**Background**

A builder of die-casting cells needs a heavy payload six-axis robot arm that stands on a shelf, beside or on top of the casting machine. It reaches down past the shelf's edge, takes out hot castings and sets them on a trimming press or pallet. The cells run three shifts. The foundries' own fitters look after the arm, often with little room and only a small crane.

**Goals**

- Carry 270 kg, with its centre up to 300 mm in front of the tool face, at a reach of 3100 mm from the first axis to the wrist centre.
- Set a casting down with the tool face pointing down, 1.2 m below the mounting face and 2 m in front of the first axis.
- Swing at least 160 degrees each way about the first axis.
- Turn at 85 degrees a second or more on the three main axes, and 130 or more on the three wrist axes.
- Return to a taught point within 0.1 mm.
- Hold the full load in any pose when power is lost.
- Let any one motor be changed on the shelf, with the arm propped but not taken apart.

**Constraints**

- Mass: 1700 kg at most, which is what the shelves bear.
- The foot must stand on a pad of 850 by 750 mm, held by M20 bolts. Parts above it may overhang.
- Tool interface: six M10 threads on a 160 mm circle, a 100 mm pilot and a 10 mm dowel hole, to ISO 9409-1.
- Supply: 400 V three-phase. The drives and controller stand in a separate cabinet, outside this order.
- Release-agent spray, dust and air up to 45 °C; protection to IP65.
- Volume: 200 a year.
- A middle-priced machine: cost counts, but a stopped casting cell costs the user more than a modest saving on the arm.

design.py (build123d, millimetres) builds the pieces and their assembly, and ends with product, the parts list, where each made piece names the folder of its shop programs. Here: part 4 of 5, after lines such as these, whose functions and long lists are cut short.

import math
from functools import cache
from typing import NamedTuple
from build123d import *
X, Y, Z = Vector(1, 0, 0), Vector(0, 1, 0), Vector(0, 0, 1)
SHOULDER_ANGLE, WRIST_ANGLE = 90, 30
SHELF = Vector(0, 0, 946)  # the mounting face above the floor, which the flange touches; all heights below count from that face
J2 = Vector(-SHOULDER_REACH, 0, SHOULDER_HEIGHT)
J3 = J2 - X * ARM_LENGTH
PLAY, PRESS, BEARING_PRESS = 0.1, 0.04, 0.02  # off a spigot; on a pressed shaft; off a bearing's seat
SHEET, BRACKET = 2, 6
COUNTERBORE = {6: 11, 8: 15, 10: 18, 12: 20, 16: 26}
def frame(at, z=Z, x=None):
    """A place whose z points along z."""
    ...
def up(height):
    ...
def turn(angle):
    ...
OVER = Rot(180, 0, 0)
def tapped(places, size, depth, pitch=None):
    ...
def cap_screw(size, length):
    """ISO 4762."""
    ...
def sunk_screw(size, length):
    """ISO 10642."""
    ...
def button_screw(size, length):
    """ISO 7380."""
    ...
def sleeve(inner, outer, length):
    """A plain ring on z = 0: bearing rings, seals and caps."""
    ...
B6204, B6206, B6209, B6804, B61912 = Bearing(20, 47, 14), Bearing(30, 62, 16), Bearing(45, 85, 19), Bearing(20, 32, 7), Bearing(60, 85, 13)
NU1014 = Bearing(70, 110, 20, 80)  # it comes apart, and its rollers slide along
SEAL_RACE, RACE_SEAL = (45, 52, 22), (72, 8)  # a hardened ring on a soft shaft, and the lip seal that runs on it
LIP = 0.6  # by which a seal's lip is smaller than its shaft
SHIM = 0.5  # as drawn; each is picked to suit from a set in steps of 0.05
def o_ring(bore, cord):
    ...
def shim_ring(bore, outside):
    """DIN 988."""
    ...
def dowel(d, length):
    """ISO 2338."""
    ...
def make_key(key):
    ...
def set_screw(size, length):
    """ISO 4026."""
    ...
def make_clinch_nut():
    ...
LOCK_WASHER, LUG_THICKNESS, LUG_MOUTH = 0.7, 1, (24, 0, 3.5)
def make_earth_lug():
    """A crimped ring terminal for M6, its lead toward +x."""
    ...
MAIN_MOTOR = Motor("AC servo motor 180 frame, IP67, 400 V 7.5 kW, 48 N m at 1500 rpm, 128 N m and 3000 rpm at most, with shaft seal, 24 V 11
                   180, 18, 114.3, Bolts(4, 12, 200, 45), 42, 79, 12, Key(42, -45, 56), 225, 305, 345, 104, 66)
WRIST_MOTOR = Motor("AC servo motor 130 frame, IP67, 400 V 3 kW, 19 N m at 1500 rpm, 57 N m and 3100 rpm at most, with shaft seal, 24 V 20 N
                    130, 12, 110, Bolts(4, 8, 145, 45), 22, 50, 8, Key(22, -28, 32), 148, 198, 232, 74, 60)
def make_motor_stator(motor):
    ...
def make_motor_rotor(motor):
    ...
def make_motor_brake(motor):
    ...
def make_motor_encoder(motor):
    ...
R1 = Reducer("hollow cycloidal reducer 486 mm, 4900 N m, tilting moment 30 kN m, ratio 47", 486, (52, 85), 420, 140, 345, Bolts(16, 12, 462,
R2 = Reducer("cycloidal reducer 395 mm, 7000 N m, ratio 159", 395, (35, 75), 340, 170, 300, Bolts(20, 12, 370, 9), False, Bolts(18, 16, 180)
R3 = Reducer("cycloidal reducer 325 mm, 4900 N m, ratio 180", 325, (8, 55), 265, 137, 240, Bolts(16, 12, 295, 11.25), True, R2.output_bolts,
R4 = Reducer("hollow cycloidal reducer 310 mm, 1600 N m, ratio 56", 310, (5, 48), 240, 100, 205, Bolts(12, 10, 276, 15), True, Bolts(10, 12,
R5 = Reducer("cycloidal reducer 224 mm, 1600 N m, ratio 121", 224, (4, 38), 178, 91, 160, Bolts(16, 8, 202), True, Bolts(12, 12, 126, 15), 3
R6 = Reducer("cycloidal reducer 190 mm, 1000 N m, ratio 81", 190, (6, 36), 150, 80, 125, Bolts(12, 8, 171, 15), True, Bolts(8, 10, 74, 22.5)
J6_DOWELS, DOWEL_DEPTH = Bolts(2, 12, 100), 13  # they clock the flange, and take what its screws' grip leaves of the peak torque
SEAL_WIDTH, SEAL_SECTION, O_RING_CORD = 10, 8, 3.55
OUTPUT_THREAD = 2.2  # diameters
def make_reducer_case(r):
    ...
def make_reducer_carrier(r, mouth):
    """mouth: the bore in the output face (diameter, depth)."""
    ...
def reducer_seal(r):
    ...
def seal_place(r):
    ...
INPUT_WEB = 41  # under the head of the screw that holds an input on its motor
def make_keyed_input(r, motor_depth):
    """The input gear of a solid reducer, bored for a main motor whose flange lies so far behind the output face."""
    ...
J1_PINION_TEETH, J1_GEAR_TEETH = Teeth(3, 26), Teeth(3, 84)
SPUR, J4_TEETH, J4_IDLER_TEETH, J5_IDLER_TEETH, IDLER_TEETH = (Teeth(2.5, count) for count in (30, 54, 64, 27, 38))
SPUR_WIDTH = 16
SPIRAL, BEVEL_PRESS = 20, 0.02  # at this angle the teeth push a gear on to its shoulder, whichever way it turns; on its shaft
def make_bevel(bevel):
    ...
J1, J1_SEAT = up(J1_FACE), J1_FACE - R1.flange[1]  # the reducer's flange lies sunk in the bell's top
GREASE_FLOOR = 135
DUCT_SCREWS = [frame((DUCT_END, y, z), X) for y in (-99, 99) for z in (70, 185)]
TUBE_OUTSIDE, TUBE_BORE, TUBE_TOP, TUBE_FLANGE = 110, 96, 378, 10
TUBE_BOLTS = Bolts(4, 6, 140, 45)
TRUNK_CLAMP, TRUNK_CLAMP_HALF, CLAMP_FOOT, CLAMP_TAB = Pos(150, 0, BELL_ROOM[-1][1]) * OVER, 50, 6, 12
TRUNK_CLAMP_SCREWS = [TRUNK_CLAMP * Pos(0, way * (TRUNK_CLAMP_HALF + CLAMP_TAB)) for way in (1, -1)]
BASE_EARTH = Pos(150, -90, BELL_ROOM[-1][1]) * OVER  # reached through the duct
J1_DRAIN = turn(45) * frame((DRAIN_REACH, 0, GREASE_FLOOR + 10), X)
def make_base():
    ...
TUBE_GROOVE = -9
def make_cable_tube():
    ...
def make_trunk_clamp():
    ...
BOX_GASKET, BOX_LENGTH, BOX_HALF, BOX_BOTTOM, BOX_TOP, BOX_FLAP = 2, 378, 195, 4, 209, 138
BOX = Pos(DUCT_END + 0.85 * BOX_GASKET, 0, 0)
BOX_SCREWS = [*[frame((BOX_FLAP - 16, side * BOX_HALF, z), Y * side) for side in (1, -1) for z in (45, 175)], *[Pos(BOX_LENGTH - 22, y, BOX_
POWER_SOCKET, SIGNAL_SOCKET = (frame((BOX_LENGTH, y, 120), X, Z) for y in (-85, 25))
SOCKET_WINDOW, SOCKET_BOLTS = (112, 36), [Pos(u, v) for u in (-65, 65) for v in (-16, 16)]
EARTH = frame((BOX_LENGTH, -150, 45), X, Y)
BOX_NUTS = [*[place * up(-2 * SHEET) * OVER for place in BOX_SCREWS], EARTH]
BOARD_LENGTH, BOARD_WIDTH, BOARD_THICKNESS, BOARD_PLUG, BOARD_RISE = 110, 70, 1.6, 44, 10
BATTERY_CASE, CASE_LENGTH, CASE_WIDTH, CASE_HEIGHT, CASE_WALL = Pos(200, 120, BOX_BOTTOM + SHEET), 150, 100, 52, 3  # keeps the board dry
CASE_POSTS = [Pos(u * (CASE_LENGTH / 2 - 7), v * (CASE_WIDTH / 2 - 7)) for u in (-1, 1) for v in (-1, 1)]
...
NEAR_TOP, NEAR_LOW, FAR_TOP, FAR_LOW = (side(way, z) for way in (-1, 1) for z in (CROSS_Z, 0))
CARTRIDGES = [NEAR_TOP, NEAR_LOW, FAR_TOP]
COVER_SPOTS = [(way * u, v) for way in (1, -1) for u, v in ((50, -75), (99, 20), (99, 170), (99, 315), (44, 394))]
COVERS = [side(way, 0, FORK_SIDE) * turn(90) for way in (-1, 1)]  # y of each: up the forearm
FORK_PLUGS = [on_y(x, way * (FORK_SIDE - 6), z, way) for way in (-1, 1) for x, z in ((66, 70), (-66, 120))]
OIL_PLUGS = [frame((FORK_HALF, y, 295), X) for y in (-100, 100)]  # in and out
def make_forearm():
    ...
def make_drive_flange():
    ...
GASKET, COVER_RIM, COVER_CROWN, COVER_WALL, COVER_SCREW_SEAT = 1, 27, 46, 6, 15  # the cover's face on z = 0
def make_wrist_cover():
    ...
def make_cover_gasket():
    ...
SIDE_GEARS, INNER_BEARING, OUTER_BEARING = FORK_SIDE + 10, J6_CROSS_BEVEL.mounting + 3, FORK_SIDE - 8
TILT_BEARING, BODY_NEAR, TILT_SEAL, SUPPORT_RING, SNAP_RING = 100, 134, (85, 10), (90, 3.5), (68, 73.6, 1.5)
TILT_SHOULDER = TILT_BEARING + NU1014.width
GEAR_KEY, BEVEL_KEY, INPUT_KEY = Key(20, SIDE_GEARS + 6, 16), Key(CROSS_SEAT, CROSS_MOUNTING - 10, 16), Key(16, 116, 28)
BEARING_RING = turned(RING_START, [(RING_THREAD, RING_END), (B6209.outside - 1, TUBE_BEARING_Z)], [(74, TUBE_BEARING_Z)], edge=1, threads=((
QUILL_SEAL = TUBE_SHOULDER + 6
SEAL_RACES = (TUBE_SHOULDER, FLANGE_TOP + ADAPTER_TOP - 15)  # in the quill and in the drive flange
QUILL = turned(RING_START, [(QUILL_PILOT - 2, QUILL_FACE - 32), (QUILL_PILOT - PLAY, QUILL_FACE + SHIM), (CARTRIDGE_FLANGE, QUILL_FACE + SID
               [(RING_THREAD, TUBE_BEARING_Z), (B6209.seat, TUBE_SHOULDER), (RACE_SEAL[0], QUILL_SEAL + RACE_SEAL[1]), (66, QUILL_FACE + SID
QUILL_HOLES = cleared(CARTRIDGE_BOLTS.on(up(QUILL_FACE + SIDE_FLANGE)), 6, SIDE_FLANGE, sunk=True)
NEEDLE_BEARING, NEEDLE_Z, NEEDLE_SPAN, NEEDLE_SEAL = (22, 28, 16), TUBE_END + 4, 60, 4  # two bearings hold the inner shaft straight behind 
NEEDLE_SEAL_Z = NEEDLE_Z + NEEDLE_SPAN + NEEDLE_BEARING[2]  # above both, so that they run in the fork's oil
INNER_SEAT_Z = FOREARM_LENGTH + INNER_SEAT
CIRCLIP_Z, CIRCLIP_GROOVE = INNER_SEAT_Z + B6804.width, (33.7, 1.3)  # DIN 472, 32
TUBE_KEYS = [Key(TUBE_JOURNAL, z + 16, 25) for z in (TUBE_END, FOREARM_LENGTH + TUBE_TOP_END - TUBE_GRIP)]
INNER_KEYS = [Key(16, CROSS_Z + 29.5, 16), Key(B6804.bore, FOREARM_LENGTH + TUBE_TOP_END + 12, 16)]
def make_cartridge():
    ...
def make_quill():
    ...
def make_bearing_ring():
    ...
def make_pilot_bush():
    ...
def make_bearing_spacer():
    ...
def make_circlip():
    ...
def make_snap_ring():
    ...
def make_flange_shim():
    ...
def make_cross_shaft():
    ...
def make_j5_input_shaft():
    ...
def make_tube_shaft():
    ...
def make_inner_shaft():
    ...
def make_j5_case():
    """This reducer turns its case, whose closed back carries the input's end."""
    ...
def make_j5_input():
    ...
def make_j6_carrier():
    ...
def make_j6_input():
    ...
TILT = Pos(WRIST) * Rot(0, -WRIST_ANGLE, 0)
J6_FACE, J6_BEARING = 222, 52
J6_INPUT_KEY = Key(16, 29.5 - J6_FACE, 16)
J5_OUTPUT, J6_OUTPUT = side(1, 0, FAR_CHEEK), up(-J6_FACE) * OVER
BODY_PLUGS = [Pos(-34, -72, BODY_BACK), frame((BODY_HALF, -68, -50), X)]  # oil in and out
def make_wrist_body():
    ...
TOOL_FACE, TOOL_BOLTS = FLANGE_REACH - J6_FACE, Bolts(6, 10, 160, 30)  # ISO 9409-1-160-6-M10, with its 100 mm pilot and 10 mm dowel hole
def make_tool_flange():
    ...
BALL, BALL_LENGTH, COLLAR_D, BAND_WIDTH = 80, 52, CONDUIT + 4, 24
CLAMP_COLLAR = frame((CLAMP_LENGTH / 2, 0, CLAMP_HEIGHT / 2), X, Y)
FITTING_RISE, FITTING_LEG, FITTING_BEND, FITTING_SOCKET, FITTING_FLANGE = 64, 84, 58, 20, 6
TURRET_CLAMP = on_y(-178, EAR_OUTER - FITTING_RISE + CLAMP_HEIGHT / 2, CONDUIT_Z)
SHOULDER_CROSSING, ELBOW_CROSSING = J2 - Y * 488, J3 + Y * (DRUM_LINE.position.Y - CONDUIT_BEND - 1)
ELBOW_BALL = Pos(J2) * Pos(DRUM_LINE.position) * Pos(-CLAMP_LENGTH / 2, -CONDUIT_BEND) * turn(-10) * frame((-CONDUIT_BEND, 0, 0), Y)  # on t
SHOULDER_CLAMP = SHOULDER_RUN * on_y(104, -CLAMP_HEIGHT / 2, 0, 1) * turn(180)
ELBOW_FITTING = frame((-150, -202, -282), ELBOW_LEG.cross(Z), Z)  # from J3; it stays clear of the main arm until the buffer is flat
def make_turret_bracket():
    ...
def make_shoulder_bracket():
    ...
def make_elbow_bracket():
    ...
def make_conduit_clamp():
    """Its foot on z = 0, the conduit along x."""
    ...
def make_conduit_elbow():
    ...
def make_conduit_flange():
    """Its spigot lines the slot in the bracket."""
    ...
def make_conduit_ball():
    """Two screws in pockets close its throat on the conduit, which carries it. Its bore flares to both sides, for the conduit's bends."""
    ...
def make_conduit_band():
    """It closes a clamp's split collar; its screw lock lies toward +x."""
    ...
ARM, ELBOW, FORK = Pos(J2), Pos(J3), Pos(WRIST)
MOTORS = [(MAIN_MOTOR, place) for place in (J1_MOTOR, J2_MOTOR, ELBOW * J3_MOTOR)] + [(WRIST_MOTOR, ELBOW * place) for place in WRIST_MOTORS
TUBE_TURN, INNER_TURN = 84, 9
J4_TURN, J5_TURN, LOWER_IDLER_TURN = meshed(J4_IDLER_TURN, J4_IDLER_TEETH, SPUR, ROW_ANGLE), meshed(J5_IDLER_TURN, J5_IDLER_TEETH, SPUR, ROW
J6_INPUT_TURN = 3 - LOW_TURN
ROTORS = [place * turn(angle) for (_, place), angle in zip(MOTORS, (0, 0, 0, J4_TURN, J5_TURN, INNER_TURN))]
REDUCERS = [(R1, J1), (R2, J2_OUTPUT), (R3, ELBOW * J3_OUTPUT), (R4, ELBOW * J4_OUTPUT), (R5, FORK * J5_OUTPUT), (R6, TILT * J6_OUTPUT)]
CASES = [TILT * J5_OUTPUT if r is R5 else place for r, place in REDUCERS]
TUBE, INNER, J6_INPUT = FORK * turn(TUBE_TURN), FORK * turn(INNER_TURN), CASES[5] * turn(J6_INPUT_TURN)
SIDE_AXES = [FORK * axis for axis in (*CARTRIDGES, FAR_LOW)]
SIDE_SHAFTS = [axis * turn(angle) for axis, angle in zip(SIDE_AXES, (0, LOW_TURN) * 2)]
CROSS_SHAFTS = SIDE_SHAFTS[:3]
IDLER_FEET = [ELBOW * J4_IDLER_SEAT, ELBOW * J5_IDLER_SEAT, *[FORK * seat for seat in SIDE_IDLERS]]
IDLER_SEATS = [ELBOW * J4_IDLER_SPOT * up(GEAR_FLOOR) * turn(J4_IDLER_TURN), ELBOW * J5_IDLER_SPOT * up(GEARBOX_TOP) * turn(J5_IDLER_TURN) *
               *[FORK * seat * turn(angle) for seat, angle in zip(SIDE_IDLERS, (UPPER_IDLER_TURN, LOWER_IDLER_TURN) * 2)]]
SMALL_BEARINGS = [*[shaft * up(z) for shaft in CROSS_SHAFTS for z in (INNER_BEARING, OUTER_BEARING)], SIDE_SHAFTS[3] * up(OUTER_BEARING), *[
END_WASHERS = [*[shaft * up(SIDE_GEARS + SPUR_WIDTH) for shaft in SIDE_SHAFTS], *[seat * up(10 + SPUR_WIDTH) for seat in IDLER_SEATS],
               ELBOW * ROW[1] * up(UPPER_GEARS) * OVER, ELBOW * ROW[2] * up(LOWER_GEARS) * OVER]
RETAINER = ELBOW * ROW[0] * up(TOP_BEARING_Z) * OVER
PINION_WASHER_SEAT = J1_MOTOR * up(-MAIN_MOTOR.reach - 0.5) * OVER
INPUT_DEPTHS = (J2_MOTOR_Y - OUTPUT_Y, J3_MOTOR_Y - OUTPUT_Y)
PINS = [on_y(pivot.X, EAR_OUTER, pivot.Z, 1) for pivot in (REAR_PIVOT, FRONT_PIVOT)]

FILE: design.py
COVER_SEATS = [FORK * cover * up(0.85 * GASKET) for cover in COVERS]
CLAMPS = [TURRET_CLAMP, ARM * SHOULDER_CLAMP, ARM * DRUM_CLAMP]
BALLS = [frame(SHOULDER_CROSSING, Y), ELBOW_BALL]
FITTINGS = [TURRET_FITTING, ELBOW * ELBOW_FITTING]
EARTHS = [BOX * EARTH * up(-SHEET) * OVER, TURRET_EARTH, ELBOW * ELBOW_EARTH, BASE_EARTH]


def placed(parent, places, lift=0):
    return [parent * place * up(lift) for place in places]


def case_screws(k):
    return REDUCERS[k][0].case_bolts.on(CASES[k] * up(REDUCERS[k][0].screw_seat()))


if __name__ == "__main__":
    assembly = Compound(children=[
        Location() * make_base(),  # Base-1
        up(GREASE_FLOOR) * make_cable_tube(),  # Cable tube-1
        up(GREASE_FLOOR + TUBE_GROOVE) * o_ring(TUBE_OUTSIDE - 6, O_RING_CORD),  # Tube O-ring-1
        J1_DRAIN * set_screw(20, 20),  # Drain plug-1
        *[place * set_screw(10, 12) for place in (J1_FILL, J2_PLUG, ELBOW * J3_PLUG, *placed(ELBOW, J4_PLUGS))],  # Grease plug
        *[place * sunk_screw(6, 20) for place in TUBE_BOLTS.on(up(GREASE_FLOOR + TUBE_FLANGE))],  # Cable tube screw
        BOX * make_box_gasket(),  # Box gasket-1
        BOX * make_box_chassis(),  # Box chassis-1
        BOX * make_box_hood(),  # Box hood-1
        *[place * up(0.85 * BOX_GASKET + SHEET) * cap_screw(8, 20) for place in DUCT_SCREWS],  # Duct screw
        *[place * make_clinch_nut() for place in placed(BOX, BOX_NUTS)],  # Box nut
        *[place * button_screw(6, 12) for place in placed(BOX, BOX_SCREWS)],  # Box screw
        *[place * sleeve(6.4, 11, LOCK_WASHER) for place in EARTHS],  # Earth lock washer
        *[place * up(LOCK_WASHER) * make_earth_lug() for place in EARTHS],  # Earth lug
        *[place * up(LOCK_WASHER + LUG_THICKNESS) * cap_screw(6, 10) for place in EARTHS],  # Earth stud
        TRUNK_CLAMP * make_trunk_clamp(),  # Trunk clamp-1
        LEAD_CLAMP * make_lead_clamp(),  # Lead clamp-1
        *[place * up(CLAMP_FOOT) * cap_screw(6, 16) for place in TRUNK_CLAMP_SCREWS + LEAD_CLAMP_SCREWS],  # Cable clamp screw
        BOX * POWER_SOCKET * make_panel_socket(),  # Power socket-1
        BOX * SIGNAL_SOCKET * make_panel_socket(),  # Signal socket-1
        *[BOX * socket * spot * up(-SHEET) * OVER * button_screw(5, 10) for socket in (POWER_SOCKET, SIGNAL_SOCKET) for spot in SOCKET_BOLTS],  # Socket screw
        BOX * BOARD * make_battery_board(),  # Battery board-1
        BOX * BATTERY_CASE * make_battery_case(),  # Battery case-1
        BOX * BATTERY_CASE * up(CASE_HEIGHT) * make_battery_lid(),  # Battery lid-1
        *[BOX * BATTERY_CASE * post * end * button_screw(5, 10) for end in (OVER * up(SHEET), up(CASE_HEIGHT + CASE_WALL)) for post in CASE_POSTS],  # Battery case screw
        *[BOX * BOARD * Pos(u, v, BOARD_THICKNESS) * button_screw(3, 6) for u, v in BOARD_HOLES],  # Board screw

        *[place * make_motor_stator(motor) for motor, place in MOTORS[:3]],  # Main stator
        *[place * make_motor_rotor(MAIN_MOTOR) for place in ROTORS[:3]],  # Main rotor
        *[place * make_motor_brake(motor) for motor, place in MOTORS[:3]],  # Main brake
        *[place * make_motor_encoder(motor) for motor, place in MOTORS[:3]],  # Main encoder
        *[spot * cap_screw(12, 35) for motor, place in MOTORS[:3] for spot in motor.bolts.on(place * up(motor.flange))],  # Main motor screw
        *[place * make_motor_stator(motor) for motor, place in MOTORS[3:]],  # Wrist stator
        *[place * make_motor_rotor(WRIST_MOTOR) for place in ROTORS[3:]],  # Wrist rotor
        *[place * make_motor_brake(motor) for motor, place in MOTORS[3:]],  # Wrist brake
        *[place * make_motor_encoder(motor) for motor, place in MOTORS[3:]],  # Wrist encoder
        *[spot * cap_screw(8, 25) for motor, place in MOTORS[3:] for spot in motor.bolts.on(place * up(motor.flange))],  # Wrist motor screw

        CASES[0] * make_reducer_case(R1),  # J1 case-1
        J1 * make_reducer_carrier(R1, (R1.sleeve + 4, 5)),  # J1 carrier-1
        J1 * turn(J1_MOTOR_ANGLE + 180 / J1_GEAR_TEETH.count) * make_j1_input(),  # J1 input-1
        CASES[0] * seal_place(R1) * reducer_seal(R1),  # J1 seal-1
        CASES[0] * R1.o_ring() * o_ring(R1.o_ring_bore(), O_RING_CORD),  # J1 O-ring-1
        *[place * cap_screw(12, 45) for place in case_screws(0)],  # J1 case screw
        *[place * cap_screw(16, 75) for place in R1.output_bolts.on(up(J1_SCREW_SEAT))],  # J1 output screw
        Location() * make_turret(),  # Turret-1
        up(TUBE_BOSS_TOP - TUBE_SEAL[1]) * sleeve(TUBE_OUTSIDE - LIP, *TUBE_SEAL),  # Tube seal-1
        J1_MOTOR * up(-MAIN_MOTOR.reach) * make_j1_pinion(),  # J1 pinion-1
        PINION_WASHER_SEAT * make_pinion_washer(),  # Pinion washer-1
        PINION_WASHER_SEAT * up(9) * sunk_screw(12, 30),  # Pinion screw-1
        J1_MOTOR * make_j1_cover(),  # J1 cover-1
        J1_MOTOR * make_j1_cover_back(),  # J1 cover back-1
        J1_MOTOR * make_j1_cover_lid(),  # J1 cover lid-1
        *[place * up(SHEET) * button_screw(6, 12) for place in J1_COVER_SCREWS],  # J1 cover screw
        *[place * make_grommet() for place in placed(J1_MOTOR, J1_GROMMETS)],  # Grommet

        CASES[1] * make_reducer_case(R2),  # J2 case-1
        CASES[1] * make_reducer_carrier(R2, (40, INPUT_DEPTHS[0] - 140)),  # J2 carrier-1
        CASES[1] * make_keyed_input(R2, INPUT_DEPTHS[0]),  # J2 input-1
        CASES[1] * seal_place(R2) * reducer_seal(R2),  # J2 seal-1
        CASES[1] * R2.o_ring() * o_ring(R2.o_ring_bore(), O_RING_CORD),  # J2 O-ring-1
        *[place * cap_screw(12, 60) for place in case_screws(1)],  # J2 case screw
        *[case * up(MAIN_MOTOR.reach + INPUT_WEB - depth) * cap_screw(12, 65) for case, depth in zip(CASES[1:3], INPUT_DEPTHS)],  # Input screw
        ARM * make_j2_tray(),  # J2 tray-1
        ARM * make_j2_hood(),  # J2 hood-1
        ARM * make_j2_hood_end(),  # J2 hood end-1
        *[place * up(-2 * SHEET) * OVER * make_clinch_nut() for place in J2_SEAM_SCREWS],  # Tray nut
        *[place * button_screw(6, 12) for place in J2_TRAY_SCREWS + J2_HOOD_SCREWS + J2_SEAM_SCREWS],  # J2 cover screw

        ARM * make_main_arm(),  # Main arm-1
        *[spot * cap_screw(16, 55) for end in placed(ARM, ARM_ENDS, OUTPUT_Y - SCREW_SEAT) for spot in R2.output_bolts.on(end)],  # Arm screw
        *[spot * set_screw(10, 12) for end in placed(ARM, ARM_ENDS, OUTPUT_Y - SCREW_SEAT) for spot in GREASE_PLUGS.on(end)],  # Arm plug
        *[end * set_screw(20, 20) for end in placed(ARM, ARM_ENDS, OUTPUT_Y - SCREW_SEAT)],  # Access plug
        *[end * make_joint_cover() for end in placed(ARM, ARM_ENDS, OUTPUT_Y - DISC_FACE)],  # Joint cover
        *[spot * button_screw(5, 10) for end in placed(ARM, ARM_ENDS, OUTPUT_Y - DISC_FACE + SHEET) for spot in JOINT_COVER_BOLTS.on(end)],  # Joint cover screw

        BARREL * make_balancer_barrel(),  # Balancer barrel-1
        BARREL * make_barrel_cap(),  # Barrel cap-1
        BARREL * make_gland(),  # Gland-1
        BARREL * up(WIPER_SEAT - ROD_BUSH[1]) * sleeve(ROD_D + 0.06, *ROD_BUSH),  # Rod bush-1
        BARREL * up(WIPER_SEAT) * sleeve(ROD_D - LIP, *WIPER),  # Wiper-1
        BARREL * VENT_PORT * make_breather(),  # Breather-1
        ROD * make_piston_rod(),  # Piston rod-1
        ROD * make_piston(),  # Piston-1
        ROD * make_rod_guard(),  # Rod guard-1
        BARREL * up(GLAND_SEAL) * o_ring(BARREL_BORE - 6, O_RING_CORD),  # Bore seal-1
        ROD * up(PILOT_SEAL) * o_ring(PISTON_PILOT - 6, O_RING_CORD),  # Piston O-ring-1
        BARREL * up(GLAND_SEAL + O_RING_ROOM / 2) * make_back_up_ring(BARREL_BORE),  # Bore back-up ring-1
        ROD * up(PILOT_SEAL + O_RING_ROOM / 2) * make_back_up_ring(PISTON_PILOT),  # Piston back-up ring-1
        *[ROD * up(z + CUP_GROOVE - CUP_WIDTH) * sleeve(BARREL_BORE - 2 * CUP_SECTION, BARREL_BORE + CUP_LIP, CUP_WIDTH) for z in PISTON_SEALS],  # Piston seal
        *[BARREL * up(z + CUP_GROOVE - CUP_WIDTH) * sleeve(ROD_D - CUP_LIP, ROD_D + 2 * CUP_SECTION, CUP_WIDTH) for z in ROD_SEALS],  # Rod seal
        *[place * make_rod_eye() for place in (BARREL, ROD)],  # Rod eye
        *[place * make_eye_ball() for place in (BARREL, ROD)],  # Eye ball
        BARREL * make_gas_vessel(),  # Gas vessel-1
        *[BARREL * up(z) * make_saddle() for z in SADDLES],  # Saddle
        *[BARREL * up(z) * make_vessel_band() for z in SADDLES],  # Vessel band
        *[place * make_pipe_union() for place in placed(BARREL, BARREL_PORTS + VESSEL_PORTS)],  # Pipe union
        BARREL * make_feed_pipe(),  # Feed pipe-1
        BARREL * make_return_pipe(),  # Return pipe-1
        *[pin * make_pivot_pin() for pin in PINS],  # Pivot pin
        *[pin * up(z) * make_pivot_spacer() for z in (PIN_SHOULDER + SPACER_LENGTH + EYE_WIDTH, PIN_SHOULDER) for pin in PINS],  # Pivot spacer
        *[pin * up(PIN_SCREW_SEAT) * OVER * cap_screw(12, 130) for pin in PINS],  # Pivot screw
        PINS[0] * OVER * make_rear_pin_cap(),  # Rear pin cap-1
        *[spot * sunk_screw(6, 16) for spot in CAP_BOLTS.on(PINS[0] * OVER * up(CAP_HEIGHT))],  # Pin cap screw
        PINS[1] * OVER * make_front_pin_cap(),  # Front pin cap-1

        ELBOW * make_elbow_housing(),  # Elbow housing-1
        CASES[2] * make_reducer_case(R3),  # J3 case-1
        CASES[2] * make_reducer_carrier(R3, (40, INPUT_DEPTHS[1] - 140)),  # J3 carrier-1
        CASES[2] * make_keyed_input(R3, INPUT_DEPTHS[1]),  # J3 input-1
        CASES[2] * seal_place(R3) * reducer_seal(R3),  # J3 seal-1
        CASES[2] * R3.o_ring() * o_ring(R3.o_ring_bore(), O_RING_CORD),  # J3 O-ring-1
        *[place * cap_screw(12, 55) for place in case_screws(2)],  # J3 case screw
        *[place * make_buffer() for place in placed(ELBOW, BUFFERS)],  # Buffer
        ELBOW * ELBOW_JUNCTION * make_junction(),  # Elbow junction-1
        *[place * button_screw(6, 16) for place in placed(ELBOW, ELBOW_JUNCTION_SCREWS, 4)],  # Junction screw
        *[place * make_harness_plug() for place in placed(ELBOW, HARNESS_SOCKETS)],  # Harness plug
        ELBOW * make_motor_plate(),  # Motor plate-1
        *[ELBOW * Pos(x, y, GEARBOX_TOP + PLATE_THICKNESS) * cap_screw(8, 40) for x, y in PLATE_SCREWS],  # Plate screw
        *[ELBOW * Pos(x, y, GEARBOX_TOP - 12) * dowel(8, 24) for x, y in PLATE_DOWELS],  # Plate dowel
        ELBOW * make_elbow_hood(),  # Elbow hood-1
        ELBOW * make_elbow_hood_lid(),  # Elbow hood lid-1
        *[place * button_screw(6, 12) for place in placed(ELBOW, HOOD_PLATE_SCREWS + HOOD_SCREWS)],  # Hood screw

        CASES[3] * make_reducer_case(R4),  # J4 case-1
        CASES[3] * make_reducer_carrier(R4, (R4.sleeve + 4, 5)),  # J4 carrier-1
        CASES[3] * turn(-ROW_ANGLE) * make_j4_input(),  # J4 input-1
        CASES[3] * seal_place(R4) * reducer_seal(R4),  # J4 seal-1
        CASES[3] * R4.o_ring() * o_ring(R4.o_ring_bore(), O_RING_CORD),  # J4 O-ring-1
        *[place * cap_screw(10, 50) for place in case_screws(3)],  # J4 case screw
        ELBOW * ROW[0] * up(LOWER_GEARS) * turn(ROW_ANGLE) * make_j4_gear(),  # J4 gear-1
        ELBOW * ROW[2] * up(LOWER_GEARS) * turn(J4_TURN) * make_j4_pinion(),  # J4 pinion-1
        IDLER_SEATS[0] * up(10) * make_j4_idler(),  # J4 idler-1
        ELBOW * ROW[0] * up(UPPER_GEARS) * turn(TUBE_TURN) * make_j5_gear(),  # J5 gear-1
        ELBOW * ROW[1] * up(UPPER_GEARS) * turn(J5_TURN) * make_j5_pinion(),  # J5 pinion-1
        IDLER_SEATS[1] * up(10) * make_j5_idler(),  # J5 idler-1
        ELBOW * ROW[0] * turn(INNER_TURN) * make_coupling(),  # Coupling-1
        ELBOW * ROW[0] * up(TOP_BEARING_Z) * B61912.rings()[0],  # Top bearing inner-1
        ELBOW * ROW[0] * up(TOP_BEARING_Z) * B61912.rings()[1],  # Top bearing outer-1
        RETAINER * make_retainer(),  # Retainer-1
        *[spot * button_screw(5, 10) for spot in RETAINER_BOLTS.on(RETAINER * up(SHEET))],  # Retainer screw

        FORK * up(FLANGE_TOP) * make_drive_flange(),  # Drive flange-1
        *[spot * cap_screw(12, 50) for spot in R4.output_bolts.on(FORK * up(FLANGE_TOP - 6) * OVER)],  # J4 output screw
        FORK * make_forearm(),  # Forearm-1
        *[spot * sunk_screw(10, 45) for spot in FLANGE_BOLTS.on(FORK * up(FLANGE_BOTTOM) * OVER)],  # Forearm screw
        *[spot * dowel(10, 24) for spot in FLANGE_DOWELS.on(FORK * up(FLANGE_TOP - 12))],  # Forearm dowel
        *[FORK * up(z) * sleeve(*SEAL_RACE) for z in SEAL_RACES],  # Seal race
        *[FORK * up(z) * sleeve(SEAL_RACE[1] - LIP, *RACE_SEAL) for z in (QUILL_SEAL, FLANGE_TOP + ADAPTER_TOP - RACE_SEAL[1])],  # Race seal
        TUBE * make_tube_shaft(),  # Tube shaft-1
        *[TUBE * key.floor() * make_key(key) for key in TUBE_KEYS],  # Tube key
        FORK * up(TUBE_BEARING_Z) * B6209.rings()[0],  # Tube bearing inner-1
        FORK * up(TUBE_BEARING_Z) * B6209.rings()[1],  # Tube bearing outer-1
        FORK * make_quill(),  # Quill-1
        FORK * make_bearing_ring(),  # Bearing ring-1
        *[FORK * hole.place * sunk_screw(6, 20) for hole in QUILL_HOLES],  # Quill screw
        TUBE * up(CROSS_Z) * make_bevel(J5_TUBE_BEVEL),  # J5 driving bevel-1
        CROSS_SHAFTS[2] * make_bevel(J5_CROSS_BEVEL),  # J5 driven bevel-1
        INNER * make_inner_shaft(),  # Inner shaft-1
        FORK * up(INNER_SEAT_Z) * B6804.rings()[0],  # Thrust bearing inner-1
        FORK * up(INNER_SEAT_Z) * B6804.rings()[1],  # Thrust bearing outer-1
        TUBE * up(CIRCLIP_Z) * make_circlip(),  # Circlip-1
        *[FORK * up(z) * sleeve(NEEDLE_BEARING[0] + 0.04, *NEEDLE_BEARING[1:]) for z in (NEEDLE_Z, NEEDLE_Z + NEEDLE_SPAN)],  # Needle bearing
        FORK * up(NEEDLE_SEAL_Z) * sleeve(NEEDLE_BEARING[0] - LIP, NEEDLE_BEARING[1], NEEDLE_SEAL),  # Needle seal-1
        FORK * up(INNER_SEAT_Z - SHIM) * shim_ring(B6804.bore, 28),  # Thrust shim-1
        TILT * OVER * up(J6_SHORT_BEVEL.mounting) * shim_ring(J6_SHORT_BEVEL.bore, 22),  # Pinion shim-1
        *[place * make_flange_shim() for place in (*placed(FORK, CARTRIDGES, FORK_SIDE), FORK * up(QUILL_FACE))],  # Flange shim
        *[place * make_bevel(J6_SHORT_BEVEL) for place in (INNER * up(CROSS_Z), TILT * OVER * turn(J6_INPUT_TURN))],  # J6 short bevel
        *[shaft * make_bevel(J6_CROSS_BEVEL) for shaft in CROSS_SHAFTS[:2]],  # J6 long bevel
        *[axis * make_cartridge() for axis in SIDE_AXES[:3]],  # Cartridge
        *[shaft * make_cross_shaft() for shaft in CROSS_SHAFTS],  # Cross shaft
        *[shaft * make_bearing_spacer() for shaft in CROSS_SHAFTS],  # Bearing spacer
        SIDE_AXES[3] * make_pilot_bush(),  # Pilot bush-1
        SIDE_SHAFTS[3] * make_j5_input_shaft(),  # J5 input shaft-1
        *[spot * sunk_screw(6, 20) for axis, bolts in zip(SIDE_AXES, [CARTRIDGE_BOLTS] * 3 + [BUSH_BOLTS]) for spot in bolts.on(axis * up(FORK_SIDE + SIDE_FLANGE))],  # Cartridge screw
        *[shaft * key.floor() * make_key(key) for shaft, key in zip([INNER, J6_INPUT], [INNER_KEYS[0], J6_INPUT_KEY])],  # Bevel key
        SIDE_SHAFTS[3] * INPUT_KEY.floor() * make_key(INPUT_KEY),  # Input key-1
        *[shaft * key.floor() * make_key(key) for shaft, key in zip([*SIDE_SHAFTS, INNER, *CROSS_SHAFTS], [GEAR_KEY] * 4 + [INNER_KEYS[1]] + [BEVEL_KEY] * 3)],  # Gear key
        *[shaft * up(SIDE_GEARS) * make_side_gear() for shaft in SIDE_SHAFTS],  # Side gear
        *[seat * make_idler_pin() for seat in IDLER_FEET],  # Idler pin
        *[seat * hole.place * sunk_screw(8, 20) for seat in IDLER_FEET for hole in IDLER_FOOT_HOLES],  # Idler pin screw
        *[seat * up(10) * make_idler() for seat in IDLER_SEATS[2:]],  # Idler

        *[place * B6204.rings()[0] for place in SMALL_BEARINGS],  # Bearing inner
        *[place * B6204.rings()[1] for place in SMALL_BEARINGS],  # Bearing outer
        *[place * make_end_washer() for place in END_WASHERS],  # End washer
        *[place * up(6) * sunk_screw(8, 20) for place in END_WASHERS[:-1]],  # End screw
        END_WASHERS[-1] * up(6) * sunk_screw(8, 50),  # Long end screw-1
        *[place * set_screw(10, 12) for place in placed(FORK, FORK_PLUGS + OIL_PLUGS) + placed(TILT, BODY_PLUGS)],  # Wrist plug
        *[FORK * cover * make_cover_gasket() for cover in COVERS],  # Cover gasket
        *[seat * make_wrist_cover() for seat in COVER_SEATS],  # Wrist cover
        *[seat * Pos(u, v, COVER_SCREW_SEAT) * cap_screw(6, 25) for seat in COVER_SEATS for u, v in COVER_SPOTS],  # Wrist cover screw
        *[seat * Pos(u, v, COVER_RIM - 4) * sleeve(0, COUNTERBORE[6] + 0.4, 4) for seat in COVER_SEATS for u, v in COVER_SPOTS],  # Screw cap

        CASES[4] * make_j5_case(),  # J5 case-1
        SIDE_AXES[3] * up(FAR_CHEEK) * make_reducer_carrier(R5, (BUSH_PILOT, 10)),  # J5 carrier-1
        SIDE_SHAFTS[3] * up(FAR_CHEEK) * make_j5_input(),  # J5 input-1
        CASES[4] * seal_place(R5) * reducer_seal(R5),  # J5 seal-1
        CASES[4] * R5.o_ring() * o_ring(R5.o_ring_bore(), O_RING_CORD),  # J5 O-ring-1
        *[place * cap_screw(8, 40) for place in case_screws(4)],  # J5 case screw
        *[spot * sunk_screw(12, 45) for spot in R5.output_bolts.on(SIDE_AXES[3] * up(FORK_SIDE))],  # J5 output screw
        TILT * make_wrist_body(),  # Wrist body-1
        SIDE_AXES[1] * up(TILT_BEARING) * NU1014.rings()[0],  # Tilt bearing inner-1
        SIDE_AXES[1] * up(TILT_BEARING) * NU1014.rings()[1],  # Tilt bearing outer-1
        SIDE_AXES[1] * up(TILT_BEARING - SNAP_RING[2]) * make_snap_ring(),  # Snap ring-1
        SIDE_AXES[1] * up(TILT_SHOULDER) * sleeve(SUPPORT_RING[0], NU1014.outside - PLAY, SUPPORT_RING[1]),  # Support ring-1
        SIDE_AXES[1] * up(TILT_SHOULDER + SUPPORT_RING[1]) * sleeve(TILT_SEAL[0] - LIP, NU1014.outside, TILT_SEAL[1]),  # Tilt seal-1
        TILT * OVER * up(J6_BEARING) * B6206.rings()[0],  # J6 bearing inner-1
        TILT * OVER * up(J6_BEARING) * B6206.rings()[1],  # J6 bearing outer-1
        CASES[5] * make_reducer_case(R6),  # J6 case-1
        CASES[5] * make_j6_carrier(),  # J6 carrier-1
        *[spot * dowel(J6_DOWELS.size, 24) for spot in J6_DOWELS.on(CASES[5] * up(-12))],  # Flange dowel
        J6_INPUT * make_j6_input(),  # J6 input-1
        CASES[5] * seal_place(R6) * reducer_seal(R6),  # J6 seal-1
        CASES[5] * R6.o_ring() * o_ring(R6.o_ring_bore(), O_RING_CORD),  # J6 O-ring-1
        *[place * cap_screw(8, 35) for place in case_screws(5)],  # J6 case screw
        CASES[5] * make_tool_flange(),  # Tool flange-1
        *[spot * sunk_screw(10, 35) for spot in R6.output_bolts.on(CASES[5] * up(TOOL_FACE - 8))],  # J6 output screw

        Location() * make_turret_bracket(),  # Turret bracket-1
        ARM * make_shoulder_bracket(),  # Shoulder bracket-1
        ELBOW * make_elbow_bracket(),  # Elbow bracket-1
        *[place * up(BRACKET) * cap_screw(8, 20) for place in TURRET_BRACKET_SCREWS + placed(ELBOW, ELBOW_BRACKET_SCREWS)],  # Bracket screw
        *[place * cap_screw(6, 30) for place in placed(ARM, SHOULDER_BRACKET_SCREWS)],  # Ledge screw
        *[place * make_conduit_clamp() for place in CLAMPS],  # Conduit clamp
        *[place * spot * up(CLAMP_HEIGHT) * cap_screw(6, 65) for place in CLAMPS for spot in CLAMP_SPOTS],  # Clamp screw
        FITTINGS[0] * make_conduit_elbow(),  # Conduit elbow-1
        FITTINGS[1] * make_conduit_flange(),  # Conduit flange-1
        *[place * spot * up(FITTING_FLANGE) * cap_screw(6, 16) for place in FITTINGS for spot in FITTING_SPOTS],  # Fitting screw
        *[place * make_conduit_ball() for place in BALLS],  # Conduit ball
        *[place * CLAMP_COLLAR * up(1) * make_conduit_band() for place in CLAMPS],  # Conduit band
    ])
    assembly.position = SHELF

    # ------------------------------------------------------------ the product
    WHITE, BLACK = "#ececee paint", "black paint"

    def every(name, last, first=1):
        return [f"{name}-{k}" for k in range(first, last + 1)]

    def made(name, material, finish, **more):
        return {name: {"folder": name.lower().replace(" ", "_"), "material": material, "finish": finish, **more}}

    def bought(name, what, **more):
        return {name: {"bought": what, **more}}

    def unit(name, what, grams, material="steel", finish="steel", **more):
        return bought(name, what, grams=grams, material=material, finish=finish, **more)

    def female(holes):
        return [{"male": False, "d": h.d, "pitch": h.pitch, "from": h.place.position, "to": (h.place * up(-h.depth)).position} for h in holes if h.pitch]

    def male(d, pitch, length):
        return [{"male": True, "d": d, "pitch": pitch, "from": [0, 0, 0], "to": [0, 0, -length]}]

    def cut_threads(shape):
        return [{"male": outside, "d": d, "pitch": pitch, "from": [0, 0, z0], "to": [0, 0, z1]} for d, pitch, z0, z1, outside in shape.threads]

    def motor_pieces(name, motor, grams):
        end = female(tapped([up(-motor.reach) * OVER], motor.end_screw, 2.5 * motor.end_screw))
        return (unit(f"{name} stator", motor.name, grams[0], finish=BLACK) | unit(f"{name} rotor", motor.name, grams[1], threads=end)
                | unit(f"{name} brake", motor.name, grams[2], finish=BLACK) | unit(f"{name} encoder", motor.name, grams[3], "aluminium", "dark red paint"))

    def reducer_pieces(name, r, grams):
        output = female(tapped(r.output_bolts.on(), r.output_bolts.size, OUTPUT_THREAD * r.output_bolts.size))
        return (unit(f"{name} case", r.name, grams[0], finish=WHITE) | unit(f"{name} carrier", r.name, grams[1], threads=output) | unit(f"{name} input", r.name, grams[2])
                | unit(f"{name} seal", f"radial shaft seal {r.carrier}x{r.carrier + 2 * SEAL_SECTION}x{SEAL_WIDTH} FKM", round(r.carrier / 2), "rubber FKM", "black rubber")
                | bought(f"{name} O-ring", f"ORING {r.o_ring_bore()}x{O_RING_CORD}", material="rubber FKM"))

    def bearing_pieces(name, what, grams):
        return unit(f"{name} inner", what, round(0.35 * grams)) | unit(f"{name} outer", what, round(0.65 * grams))

    # Cap screws are of class 12.9, countersunk ones of 10.9. All threads are set with locking compound, plugs with sealant, and the metal faces round a gear room with liquid gasket.
    SCREWS = {
        "ISO4762 M16x75": ["J1 output screw"], "ISO4762 M16x55": ["Arm screw"], "ISO4762 M12x130": ["Pivot screw"], "ISO4762 M12x65": ["Input screw"],
        "ISO4762 M12x60": ["J2 case screw"], "ISO4762 M12x55": ["J3 case screw"], "ISO4762 M12x50": ["J4 output screw"], "ISO4762 M12x45": ["J1 case screw"], "ISO4762 M12x35": ["Main motor screw"],
        "ISO4762 M10x50": ["J4 case screw"], "ISO4762 M8x40": ["Plate screw", "J5 case screw"], "ISO4762 M8x35": ["J6 case screw"],
        "ISO4762 M8x25": ["Wrist motor screw"], "ISO4762 M8x20": ["Duct screw", "Bracket screw"], "ISO4762 M6x65": ["Clamp screw"], "ISO4762 M6x30": ["Ledge screw"],
        "ISO4762 M6x25": ["Wrist cover screw"], "ISO4762 M6x16": ["Fitting screw", "Cable clamp screw"], "ISO4762 M6x10": ["Earth stud"],
        "ISO10642 M12x45": ["J5 output screw"], "ISO10642 M12x30": ["Pinion screw"], "ISO10642 M10x45": ["Forearm screw"], "ISO10642 M10x35": ["J6 output screw"], "ISO10642 M8x50": ["Long end screw"], "ISO10642 M8x20": ["End screw", "Idler pin screw"],
        "ISO10642 M6x20": ["Cable tube screw", "Cartridge screw", "Quill screw"], "ISO10642 M6x16": ["Pin cap screw"], "ISO7380 M6x16": ["Junction screw"],
        "ISO7380 M6x12": ["Box screw", "J1 cover screw", "J2 cover screw", "Hood screw"], "ISO7380 M5x10": ["Socket screw", "Joint cover screw", "Battery case screw", "Retainer screw"], "ISO7380 M3x6": ["Board screw"],
        "ISO4026 M10x12": ["Grease plug", "Arm plug", "Wrist plug"], "ISO4026 M20x20": ["Access plug", "Drain plug"], "CLINCH M6": ["Box nut", "Tray nut"], "ISO2338 8x24": ["Plate dowel"], "ISO2338 10x24": ["Forearm dowel"], "ISO2338 12x24": ["Flange dowel"]}
    BLACK_SCREWS = ("Pin cap screw", "Clamp screw", "Fitting screw", "Bracket screw", "Pivot screw", "Wrist plug", "J6 output screw")
    ROD_EYE = "maintenance-free rod end M33x2, with a sealed 40 mm spherical bearing lined with PTFE fabric, 270 kN dynamic"
    GEAR_STEEL, SHAFT_STEEL = "case-hardening steel 16MnCr5", "alloy steel 42CrMo4"

    pieces = {name: {"bought": what, "finish": "blackened steel" if name in BLACK_SCREWS else "zinc steel"} for what, names in SCREWS.items() for name in names}
    for group in (
        *[made(name, "ductile iron", WHITE) for name in ("Base", "Turret", "Main arm", "Elbow housing", "Wrist body")],
        *[made(name, "aluminium A356", WHITE) for name in ("Forearm", "Wrist cover")], made("Motor plate", "aluminium 6061-T6", "aluminium"), made("Drive flange", "steel C45", WHITE),
        *[made(name, "steel DC01", WHITE) for name in ("Box chassis", "Box hood", "J1 cover", "J1 cover back", "J1 cover lid", "J2 tray", "J2 hood", "J2 hood end", "Elbow hood", "Elbow hood lid", "Joint cover")],
        *[made(name, "mild steel S235", BLACK) for name in ("Turret bracket", "Shoulder bracket", "Elbow bracket", "Saddle", "Feed pipe", "Return pipe")],
        *[made(name, "rubber NBR", "black rubber") for name in ("Box gasket", "Cover gasket")], *[made(name, "steel DC01", "steel") for name in ("Retainer", "Flange shim")],
        *[made(name, GEAR_STEEL, "steel") for name in ("J1 pinion", "J4 pinion", "J5 pinion", "J4 gear", "J5 gear", "J4 idler", "J5 idler", "Idler", "Side gear")],
        *[made(name, SHAFT_STEEL, "steel") for name in ("Tube shaft", "Inner shaft", "Cross shaft", "J5 input shaft", "Idler pin", "Pivot pin", "Coupling")],
        *[made(name, "steel C45", "steel") for name in ("Pilot bush", "End washer", "Pinion washer", "Pivot spacer", "Bearing spacer")],
        *[made(name, "steel C45", "chrome") for name in ("Cable tube", "Cartridge")],  # their seals' tracks lie open to spray, so they are ground and hard-chromed
        *[made(name, "steel C45", "blackened steel") for name in ("Rod guard", "Front pin cap", "Rear pin cap")], made("Tool flange", SHAFT_STEEL, "blackened steel"),
        made("Balancer barrel", "structural steel S355", BLACK, threads=cut_threads(BARREL_TUBE)), made("Barrel cap", "steel C45", "blackened steel", threads=cut_threads(REAR_CAP)),
        made("Gland", "steel C45", "blackened steel", threads=cut_threads(GLAND)), made("Piston rod", SHAFT_STEEL, "chrome", threads=cut_threads(PISTON_ROD)),
        made("Quill", "steel C45", "steel", threads=cut_threads(QUILL)), made("Bearing ring", "steel C45", "steel", threads=cut_threads(BEARING_RING)),
        made("Piston", "phosphor bronze", "bronze", threads=cut_threads(PISTON)), made("Battery board", "FR4", "green plastic"),
        motor_pieces("Main", MAIN_MOTOR, (19000, 9000, 6500, 800)), motor_pieces("Wrist", WRIST_MOTOR, (7000, 3400, 2000, 600)),
        reducer_pieces("J1", R1, (50000, 67000, 13000)), reducer_pieces("J2", R2, (32000, 68000, 2000)), reducer_pieces("J3", R3, (18000, 37000, 2000)),
        reducer_pieces("J4", R4, (13000, 17000, 1800)), reducer_pieces("J5", R5, (7000, 12000, 500)), reducer_pieces("J6", R6, (4200, 6000, 1300)),
        bought("Bearing inner", "BEARING 6204"), bought("Bearing outer", "BEARING 6204"), bought("Thrust bearing inner", "BEARING 6804"), bought("Thrust bearing outer", "BEARING 6804"),
        unit("Circlip", "lugless circlip for a 32 mm bore, 1.2 thick", 2, "spring steel", "blackened steel", flexible=True), unit("Rod bush", "PTFE-lined plain bush 45x50x15", 41),
        unit("Support ring", "support ring DIN 988 90x110x3.5", 86, "spring steel"), unit("Tilt seal", "radial shaft seal 85x110x10 FKM with dust lip", 60, "rubber FKM", "black rubber"), bought("Tube O-ring", f"ORING {TUBE_OUTSIDE - 6}x{O_RING_CORD}", material="rubber FKM"),
        bearing_pieces("Top bearing", "deep groove ball bearing 61912 60x85x13", 190), bearing_pieces("Tube bearing", "deep groove ball bearing 6209 45x85x19", 410), bearing_pieces("J6 bearing", "deep groove ball bearing 6206 30x62x16", 200),
        unit("Tilt bearing inner", "separable inner ring for RNU1014, 70x80x20", 180), unit("Tilt bearing outer", "cylindrical roller bearing without inner ring RNU1014 80x110x20", 440),
        unit("Snap ring", "lugless snap ring for a 70 mm shaft, 1.5 thick", 7, "spring steel", "blackened steel", flexible=True), unit("Seal race", "hardened inner ring IR 45x52x22, plunge-ground", 88),
        unit("Race seal", "radial shaft seal 52x72x8 FKM", 32, "rubber FKM", "black rubber"), unit("Needle seal", "lip seal for needle bearings G 22x28x4", 2, "rubber NBR", "black rubber"),
        unit("Thrust shim", "shim ring DIN 988 20x28x0.5", 1.2, "spring steel"), unit("Pinion shim", "shim ring DIN 988 16x22x0.5", 0.7, "spring steel"),
        unit("Needle bearing", "drawn cup needle bearing HK2216 22x28x16", 24), unit("Tube seal", "radial shaft seal 110x130x12 FKM with dust lip", 70, "rubber FKM", "black rubber"),
        *[unit(name, f"case-hardened and ground spiral mitre gear m{b.teeth.module} z{b.teeth.count}, {SPIRAL} degrees {'right' if b.hand > 0 else 'left'} hand, ISO 17485 grade 5, for 25 m/s, "
                     f"bore {b.bore}, hub {b.hub}, mounting distance {b.mounting}", grams) for name, b, grams in (
            ("J5 driving bevel", J5_TUBE_BEVEL, 640), ("J5 driven bevel", J5_CROSS_BEVEL, 570), ("J6 short bevel", J6_SHORT_BEVEL, 170), ("J6 long bevel", J6_CROSS_BEVEL, 240))],
        unit("Tube key", "parallel key DIN 6885 A 12x8x25", 17), unit("Bevel key", "parallel key DIN 6885 A 5x5x16", 3), unit("Gear key", "parallel key DIN 6885 A 6x6x16", 4),
        unit("Input key", "parallel key DIN 6885 A 5x5x28", 5),
        bought("Bore seal", f"ORING {BARREL_BORE - 6}x{O_RING_CORD}", material="rubber NBR"), bought("Piston O-ring", f"ORING {PISTON_PILOT - 6}x{O_RING_CORD}", material="rubber NBR"),
        *[unit(name, f"scarf-cut PTFE back-up ring ISO 3601-4 {bore - 2 * GAS_GROOVE_DEPTH:g}x{bore}x{BACK_UP}", grams, "PTFE", "white plastic", flexible=True)
          for name, bore, grams in (("Bore back-up ring", BARREL_BORE, 1.9), ("Piston back-up ring", PISTON_PILOT, 0.9))],
        *[unit(name, f"polyurethane {what} with built-in back-up ring, 400 bar", grams, "rubber", "black rubber") for name, what, grams in (("Rod seal", "rod cup seal 45x53x5.7", 4), ("Piston seal", "piston cup seal 75x67x5.7", 6))],
        unit("Wiper", "steel-cased polyurethane wiper 45x53x7", 12, "rubber", "black rubber"),
        unit("Breather", "breather filter M14x1.5 with splash cap, water-repellent 3 um element, 200 l/min at 20 mbar", 35, "PA6", "black plastic", threads=male(UNION_THREAD, 1.5, 8)),
        unit("Rod eye", ROD_EYE, 1900, finish=BLACK, threads=female(tapped([up(EYE_REACH)], EYE_THREAD, 42, 2))), unit("Eye ball", ROD_EYE, 170),
        unit("Gas vessel", f"nitrogen pressure vessel 2 l, {VESSEL_BAR} bar, of tempered 34CrMo4, with charging valve, gauge and {VESSEL_BAR} bar burst disc", 6000, finish=BLACK,
             threads=female(tapped(VESSEL_PORTS, UNION_THREAD, VESSEL_LID, 1.5))),
        unit("Vessel band", "screw band clamp 20 mm", 110, "stainless steel", BLACK), unit("Pipe union", "cutting-ring union 12 mm to M14x1.5, 400 bar, with captive seal", 40, finish="blackened steel", threads=male(UNION_THREAD, 1.5, 9)),
        unit("Buffer", "polyurethane buffer 44x10 with M8 stud", 35, "rubber", "black rubber", threads=male(8, 1.25, 12)),
        unit("Grommet", "split rubber grommet 16/24", 4, "rubber", "black rubber"), unit("Screw cap", "silicone cap for an M6 counterbore", 0.4, "silicone", "#ececee plastic"),
        unit("Battery case", "die-cast case IP67 150x100x52 with cable gland", 380, "aluminium", "grey paint", threads=female(CASE_THREADS)), unit("Battery lid", "die-cast lid 150x100 with moulded-in gasket", 120, "aluminium", "grey paint"),
        *[unit(name, what, 420, "aluminium", "grey paint", threads=female(tapped([spot * OVER for spot in SOCKET_BOLTS], 5, 8)))
          for name, what in (("Power socket", "heavy-duty panel connector 24B, sealed back, crimped motor and brake modules, 690 V 70 A"), ("Signal socket", "heavy-duty panel connector 24B, sealed back, 46 crimped poles, 24 V"))],
        unit("Elbow junction", "sealed harness junction, 690 V 70 A, with 3 keyed sockets and the leads of 4 motors", 1500, "PA6", "black plastic",
             threads=[{"male": True, "d": SOCKET_THREAD, "pitch": 1, "from": socket.position, "to": (socket * up(SOCKET_LENGTH)).position} for socket in placed(ELBOW_JUNCTION.inverse(), HARNESS_SOCKETS)]),
        unit("Harness plug", "keyed circular plug M27x1, IP67, 630 V 60 A at most", 130, "zinc", "black plastic", threads=female(tapped([up(PLUG_START) * OVER], SOCKET_THREAD, SOCKET_LENGTH - PLUG_START, 1))),
        unit("Earth lug", "ring terminal M6 for 6 mm2", 3, "copper", "tin"), unit("Earth lock washer", "serrated lock washer DIN 6798 A6", 0.3, "spring steel", "zinc steel"),
        unit("Trunk clamp", "split clamp block for 6 cables, 5 to 34 mm", 160, "PA6", "black plastic"), unit("Lead clamp", "twin cable clamp 15 and 8 mm", 80, "PA6", "black plastic"),
        unit("Conduit clamp", f"split conduit clamp {CONDUIT} mm with a collar, and an insert that turns", 70, "PA6", "black plastic"), unit("Conduit ball", f"split wear ball for {CONDUIT} mm conduit", 130, "PA6", "black plastic"),
        unit("Conduit elbow", f"split flange elbow for {CONDUIT} mm conduit, 90 degrees, with an insert that turns", 150, "PA6", "black plastic"),
        unit("Conduit flange", f"split flange for {CONDUIT} mm conduit, with an insert that turns", 40, "PA6", "black plastic"), unit("Conduit band", f"screw band clamp {COLLAR_D}x{BAND_WIDTH}", 45, "stainless steel", "stainless steel"),
    ):
        pieces |= group

    def motor(k):
        """The copies of the motor of axis k."""
        return [f"{'Main' if k < 4 else 'Wrist'} {part}-{(k - 1) % 3 + 1}" for part in ("stator", "rotor", "brake", "encoder")]

    def motor_fixed(k):
        return [copy for copy in motor(k) if "rotor" not in copy] + motor_screws(k)

    def motor_screws(k):
        return every("Main motor screw" if k < 4 else "Wrist motor screw", (k - 1) % 3 * 4 + 4, (k - 1) % 3 * 4 + 1)

    def ring_screws(k):
        return every(f"J{k} case screw", REDUCERS[k - 1][0].case_bolts.count)

    def output_screws(k):
        return every(f"J{k} output screw", len(REDUCERS[k - 1][0].output_bolts.on()))

    def case(k):
        return [f"J{k} case-1", f"J{k} seal-1", f"J{k} O-ring-1", *ring_screws(k)]

    def shaft_end(k):
        return [f"End washer-{k}", f"End screw-{k}"]

    def cross(k, bevel):
        return [f"Cross shaft-{k}", f"Bearing spacer-{k}", bevel, f"Gear key-{5 + k}", f"Gear key-{k}", f"Side gear-{k}", *shaft_end(k), *every("Bearing inner", 2 * k, 2 * k - 1)]

    def idler_pin(k):
        return [f"Idler pin-{k}", *every("Idler pin screw", 2 * k, 2 * k - 1), f"Bearing inner-{7 + k}", *shaft_end(4 + k)]

    def earthing(k):
        return [f"Earth {part}-{k}" for part in ("lock washer", "lug", "stud")]

    def pivot(k):
        return [f"{name}-{k}" for name in ("Pivot pin", "Pivot spacer", "Pivot screw", "Eye ball")] + [f"Pivot spacer-{k + 2}"]

    ARM_SCREWS = R2.output_bolts.count
    CROSS_BEVELS = ["J6 long bevel-1", "J6 long bevel-2", "J5 driven bevel-1"]
    IDLERS = dict(zip(("J4 idler", "J5 idler", "J6 upper idler", "J6 lower idler", "J5 upper idler", "J5 lower idler"), ("J4 idler-1", "J5 idler-1", *every("Idler", 4))))
    bodies = {
        "base": ["Base-1"],
        "turret": ["Turret-1", "J1 carrier-1", *output_screws(1), "Tube seal-1", *motor_fixed(1), *motor_fixed(2), *case(2), "J1 cover-1", "J1 cover back-1", "J1 cover lid-1", *every("J1 cover screw", 4), *every("Grommet", 2), *every("Grease plug", 2),
                   *earthing(2), "Lead clamp-1", *every("Cable clamp screw", 4, 3), "J2 tray-1", "J2 hood-1", "J2 hood end-1", *every("Tray nut", 4), *every("J2 cover screw", 8), *pivot(1), "Rear pin cap-1", *every("Pin cap screw", 6),
                   "Turret bracket-1", *every("Bracket screw", 2), "Conduit clamp-1", *every("Clamp screw", 2), "Conduit elbow-1", *every("Fitting screw", 2), "Conduit band-1"],
        "J1 gear": ["J1 input-1"],
        "J1 rotor": ["Main rotor-1", "J1 pinion-1", "Pinion washer-1", "Pinion screw-1"],
        "J2 rotor": ["Main rotor-2", "J2 input-1", "Input screw-1"],
        "main arm": ["Main arm-1", "J2 carrier-1", "J3 carrier-1", *every("Arm screw", 2 * ARM_SCREWS), *every("Arm plug", 4), *every("Access plug", 2), *every("Joint cover", 2), *every("Joint cover screw", 8), *pivot(2), "Front pin cap-1",
                     "Shoulder bracket-1", *every("Ledge screw", 2), *every("Conduit clamp", 3, 2), *every("Clamp screw", 6, 3), *every("Conduit band", 3, 2), *every("Conduit ball", 2)],
        "barrel": ["Balancer barrel-1", "Barrel cap-1", "Breather-1", "Gland-1", "Rod bush-1", "Wiper-1", "Bore seal-1", "Bore back-up ring-1", *every("Rod seal", 2), "Rod eye-1", "Gas vessel-1", *every("Saddle", 2), *every("Vessel band", 2),
                   *every("Pipe union", 4), "Feed pipe-1", "Return pipe-1"],
        "rod": ["Piston rod-1", "Piston-1", "Piston O-ring-1", "Piston back-up ring-1", *every("Piston seal", 2), "Rod guard-1", "Rod eye-2"],
        "elbow": ["Elbow housing-1", *case(3), *case(4), *[copy for k in (3, 4, 5, 6) for copy in motor_fixed(k)], *every("Buffer", 2), "Elbow junction-1", *every("Junction screw", 2), *every("Harness plug", 3), *earthing(3),
                  "Motor plate-1", *every("Plate screw", 8), *every("Plate dowel", 2), "Elbow hood-1", "Elbow hood lid-1", *every("Hood screw", 6), "Top bearing outer-1", "Retainer-1", *every("Retainer screw", 4), *idler_pin(1), *idler_pin(2),
                  "Elbow bracket-1", *every("Bracket screw", 4, 3), "Conduit flange-1", *every("Fitting screw", 4, 3), *every("Grease plug", 5, 3)],
        "J3 rotor": ["Main rotor-3", "J3 input-1", "Input screw-2"],
        "J4 input": ["J4 input-1", "J4 gear-1"],
        "J4 rotor": ["Wrist rotor-1", "J4 pinion-1", "End washer-12", "Long end screw-1"],
        "J5 rotor": ["Wrist rotor-2", "J5 pinion-1", *shaft_end(11)],
        "J5 tube": ["Tube shaft-1", "J5 gear-1", *every("Tube key", 2), "Top bearing inner-1", "Tube bearing inner-1", *every("Seal race", 2), "J5 driving bevel-1", *every("Needle bearing", 2), "Needle seal-1", "Thrust bearing outer-1", "Circlip-1"],
        "J6 rotor": ["Wrist rotor-3", "Coupling-1", "Inner shaft-1", "Bevel key-1", "Gear key-5", "J6 short bevel-1", "Thrust bearing inner-1", "Thrust shim-1"],
        "forearm": ["Forearm-1", "Drive flange-1", "J4 carrier-1", *output_screws(4), *every("Forearm screw", 12), *every("Forearm dowel", 4), *every("Race seal", 2), "Tube bearing outer-1", "Quill-1", "Bearing ring-1", *every("Quill screw", 6),
                    *every("Cartridge", 3), *every("Flange shim", 4), "Pilot bush-1", *every("Cartridge screw", 22), *every("Bearing outer", 7), *[copy for k in (3, 4, 5, 6) for copy in idler_pin(k)], *every("Wrist plug", 6),
                    *every("Cover gasket", 2), *every("Wrist cover", 2), *every("Wrist cover screw", 20), *every("Screw cap", 20), "J5 carrier-1", *output_screws(5), "Tilt bearing inner-1", "Snap ring-1"],
        **{name: [idler, f"Bearing outer-{k}"] for k, (name, idler) in enumerate(IDLERS.items(), 8)},
        "J6 upper shaft": cross(1, CROSS_BEVELS[0]),
        "J6 lower shaft": cross(2, CROSS_BEVELS[1]),
        "J5 upper shaft": cross(3, CROSS_BEVELS[2]),
        "J5 input": ["J5 input-1", "J5 input shaft-1", "Input key-1", "Gear key-4", "Side gear-4", *shaft_end(4), "Bearing inner-7"],
        "wrist": ["Wrist body-1", *case(5), *case(6), "Tilt bearing outer-1", "Support ring-1", "Tilt seal-1", "J6 bearing outer-1", *every("Wrist plug", 8, 7)],
        "J6 input": ["J6 input-1", "J6 short bevel-2", "Bevel key-2", "Pinion shim-1", "J6 bearing inner-1"],
        "flange": ["Tool flange-1", "J6 carrier-1", *output_screws(6), *every("Flange dowel", J6_DOWELS.count)],
    }

    pressed = [
        *[(copy, "Box chassis-1") for copy in every("Box nut", 7)], *[(copy, "J2 tray-1") for copy in every("Tray nut", 4)],
        *[(f"J{k} seal-1", f"J{k} case-1") for k in range(1, 7)], ("Tube seal-1", "Turret-1"), ("Front pin cap-1", "Pivot pin-2"), ("Rod bush-1", "Gland-1"), ("Wiper-1", "Gland-1"), *[(copy, "Elbow housing-1") for copy in every("Plate dowel", 2)],
        ("Idler pin-1", "Elbow housing-1"), ("Idler pin-2", "Motor plate-1"), *[(copy, "Forearm-1") for copy in every("Idler pin", 6, 3)], *[(f"Bearing outer-{k}", idler) for k, idler in enumerate(IDLERS.values(), 8)],
        *[(f"Bearing outer-{k}", f"Cartridge-{(k + 1) // 2}") for k in range(1, 7)], *[(f"Bearing inner-{k}", f"Cross shaft-{(k + 1) // 2}") for k in range(1, 7)],
        ("Bearing outer-7", "Pilot bush-1"), ("Bearing inner-7", "J5 input shaft-1"), *[(bevel, f"Cross shaft-{k}") for k, bevel in enumerate(CROSS_BEVELS, 1)],
        ("J4 gear-1", "J4 input-1"), *[(copy, "Tube shaft-1") for copy in ("J5 driving bevel-1", *every("Needle bearing", 2), "Needle seal-1", "Tube bearing inner-1", "Thrust bearing outer-1", *every("Seal race", 2))],
        ("Tube bearing outer-1", "Quill-1"), ("Race seal-1", "Quill-1"), *[(copy, "Drive flange-1") for copy in ("Race seal-2", *every("Forearm dowel", 4))],
        ("Top bearing inner-1", "J5 gear-1"), ("Top bearing outer-1", "Motor plate-1"), ("Coupling-1", "Inner shaft-1"), ("Thrust bearing inner-1", "Inner shaft-1"),
        ("J6 short bevel-1", "Inner shaft-1"), ("J6 short bevel-2", "J6 input-1"), ("J6 bearing inner-1", "J6 input-1"), *[(copy, "J6 carrier-1") for copy in every("Flange dowel", J6_DOWELS.count)],
        *[(copy, "Wrist body-1") for copy in ("Tilt seal-1", "Tilt bearing outer-1", "J6 bearing outer-1")], ("Tilt bearing inner-1", "Cartridge-2"), *[(f"Screw cap-{k}", f"Wrist cover-{1 + (k > 10)}") for k in range(1, 21)]]
    joins = [
        *[[a, b, "press"] for a, b in pressed],
        *[[copy, "J1 cover-1", "weld"] for copy in ("J1 cover back-1", "J1 cover lid-1")], ["J1 cover lid-1", "J1 cover back-1", "weld"],
        ["J2 hood end-1", "J2 hood-1", "weld"], ["Elbow hood lid-1", "Elbow hood-1", "weld"],  # TIG corner seams
        *[[pipe, f"Pipe union-{k}", "crimp"] for pipe, ends in (("Feed pipe-1", (1, 3)), ("Return pipe-1", (2, 4))) for k in ends],  # a nut draws a cutting ring into the pipe
        *[[band_copy, held, "clamp"] for k, band_copy in enumerate(every("Vessel band", 2), 1) for held in ("Balancer barrel-1", "Gas vessel-1", f"Saddle-{k}")],
        *[[f"Conduit band-{k}", f"Conduit clamp-{k}", "clamp"] for k in (1, 2, 3)]]

    def hinge(name, on, place, moves=None, **more):
        """A hinge about the z of a place."""
        return {"name": name, "type": "hinge", "on": on, "moves": moves or name, "at": SHELF + place.position, "axis": Plane(place).z_dir, **more}

    def span(low, high, drawn=0):
        return [low - drawn, high - drawn]

    joints = [
        hinge("J1", "base", J1, "turret", range=span(-180, 180)),
        hinge("J2", "turret", on_y(J2.X, 0, J2.Z), "main arm", range=span(-40, 170, SHOULDER_ANGLE)),
        hinge("J3", "main arm", on_y(J3.X, 0, J3.Z), "elbow", range=span(-180, 80)),
        hinge("J4", "elbow", ELBOW * J4_OUTPUT, "forearm", range=span(-360, 360)),
        hinge("J5", "forearm", FORK * NEAR_LOW, "wrist", range=span(-125, 125, WRIST_ANGLE)),
        hinge("J6", "wrist", TILT * J6_OUTPUT, "flange", range=span(-360, 360)),
        hinge("barrel", "turret", frame(REAR_PIVOT, Y)),
        {"name": "rod", "type": "slide", "on": "barrel", "moves": "rod", "at": SHELF + (BARREL * up(ROD_SEALS[0])).position, "axis": BALANCER_WAY},
        hinge("J1 gear", "turret", J1), hinge("J1 rotor", "turret", ROTORS[0]), hinge("J2 rotor", "turret", ROTORS[1]),
        *[hinge(f"J{k} rotor", "elbow", ROTORS[k - 1]) for k in (3, 4, 5)],
        hinge("J6 rotor", "forearm", FORK * up(TUBE_BEARING_Z)),  # it lies on the J4 axis, so its turns are counted from the forearm; it runs in its motor and in the J5 tube
        hinge("J4 input", "elbow", ELBOW * J4_OUTPUT * OVER), hinge("J4 idler", "elbow", IDLER_SEATS[0]), hinge("J5 idler", "elbow", IDLER_SEATS[1] * up(10 + SPUR_WIDTH) * OVER), hinge("J5 tube", "forearm", FORK * up(TUBE_BEARING_Z)),
        *[hinge(name, "forearm", place * up(FORK_SIDE)) for name, place in zip(("J6 upper shaft", "J6 lower shaft", "J5 upper shaft", "J5 input"), SIDE_SHAFTS)],
        *[hinge(name, "forearm", seat) for name, seat in zip(list(IDLERS)[2:], IDLER_SEATS[2:])], hinge("J6 input", "wrist", TILT * J6_OUTPUT)]

    def mesh(follows, drive, follower, driver, ratio=-1, **more):
        return {"follows": follows, "drive": drive, "ratio": ratio, "between": [follower, driver], **more}

    def reduction(follows, k):
        return mesh(follows, f"J{k}", f"J{k} input-1", "J5 case-1" if k == 5 else f"J{k} carrier-1", REDUCERS[k - 1][0].ratio, unit=True)

    def train(*wheels):
        """Spur gears (hinge, copy, teeth) in a row, each of which follows the one before."""
        return [mesh(b[0], a[0], b[1], a[1], -a[2].count / b[2].count) for a, b in zip(wheels, wheels[1:])]

    def idler(name, teeth=IDLER_TEETH):
        return name, IDLERS[name], teeth
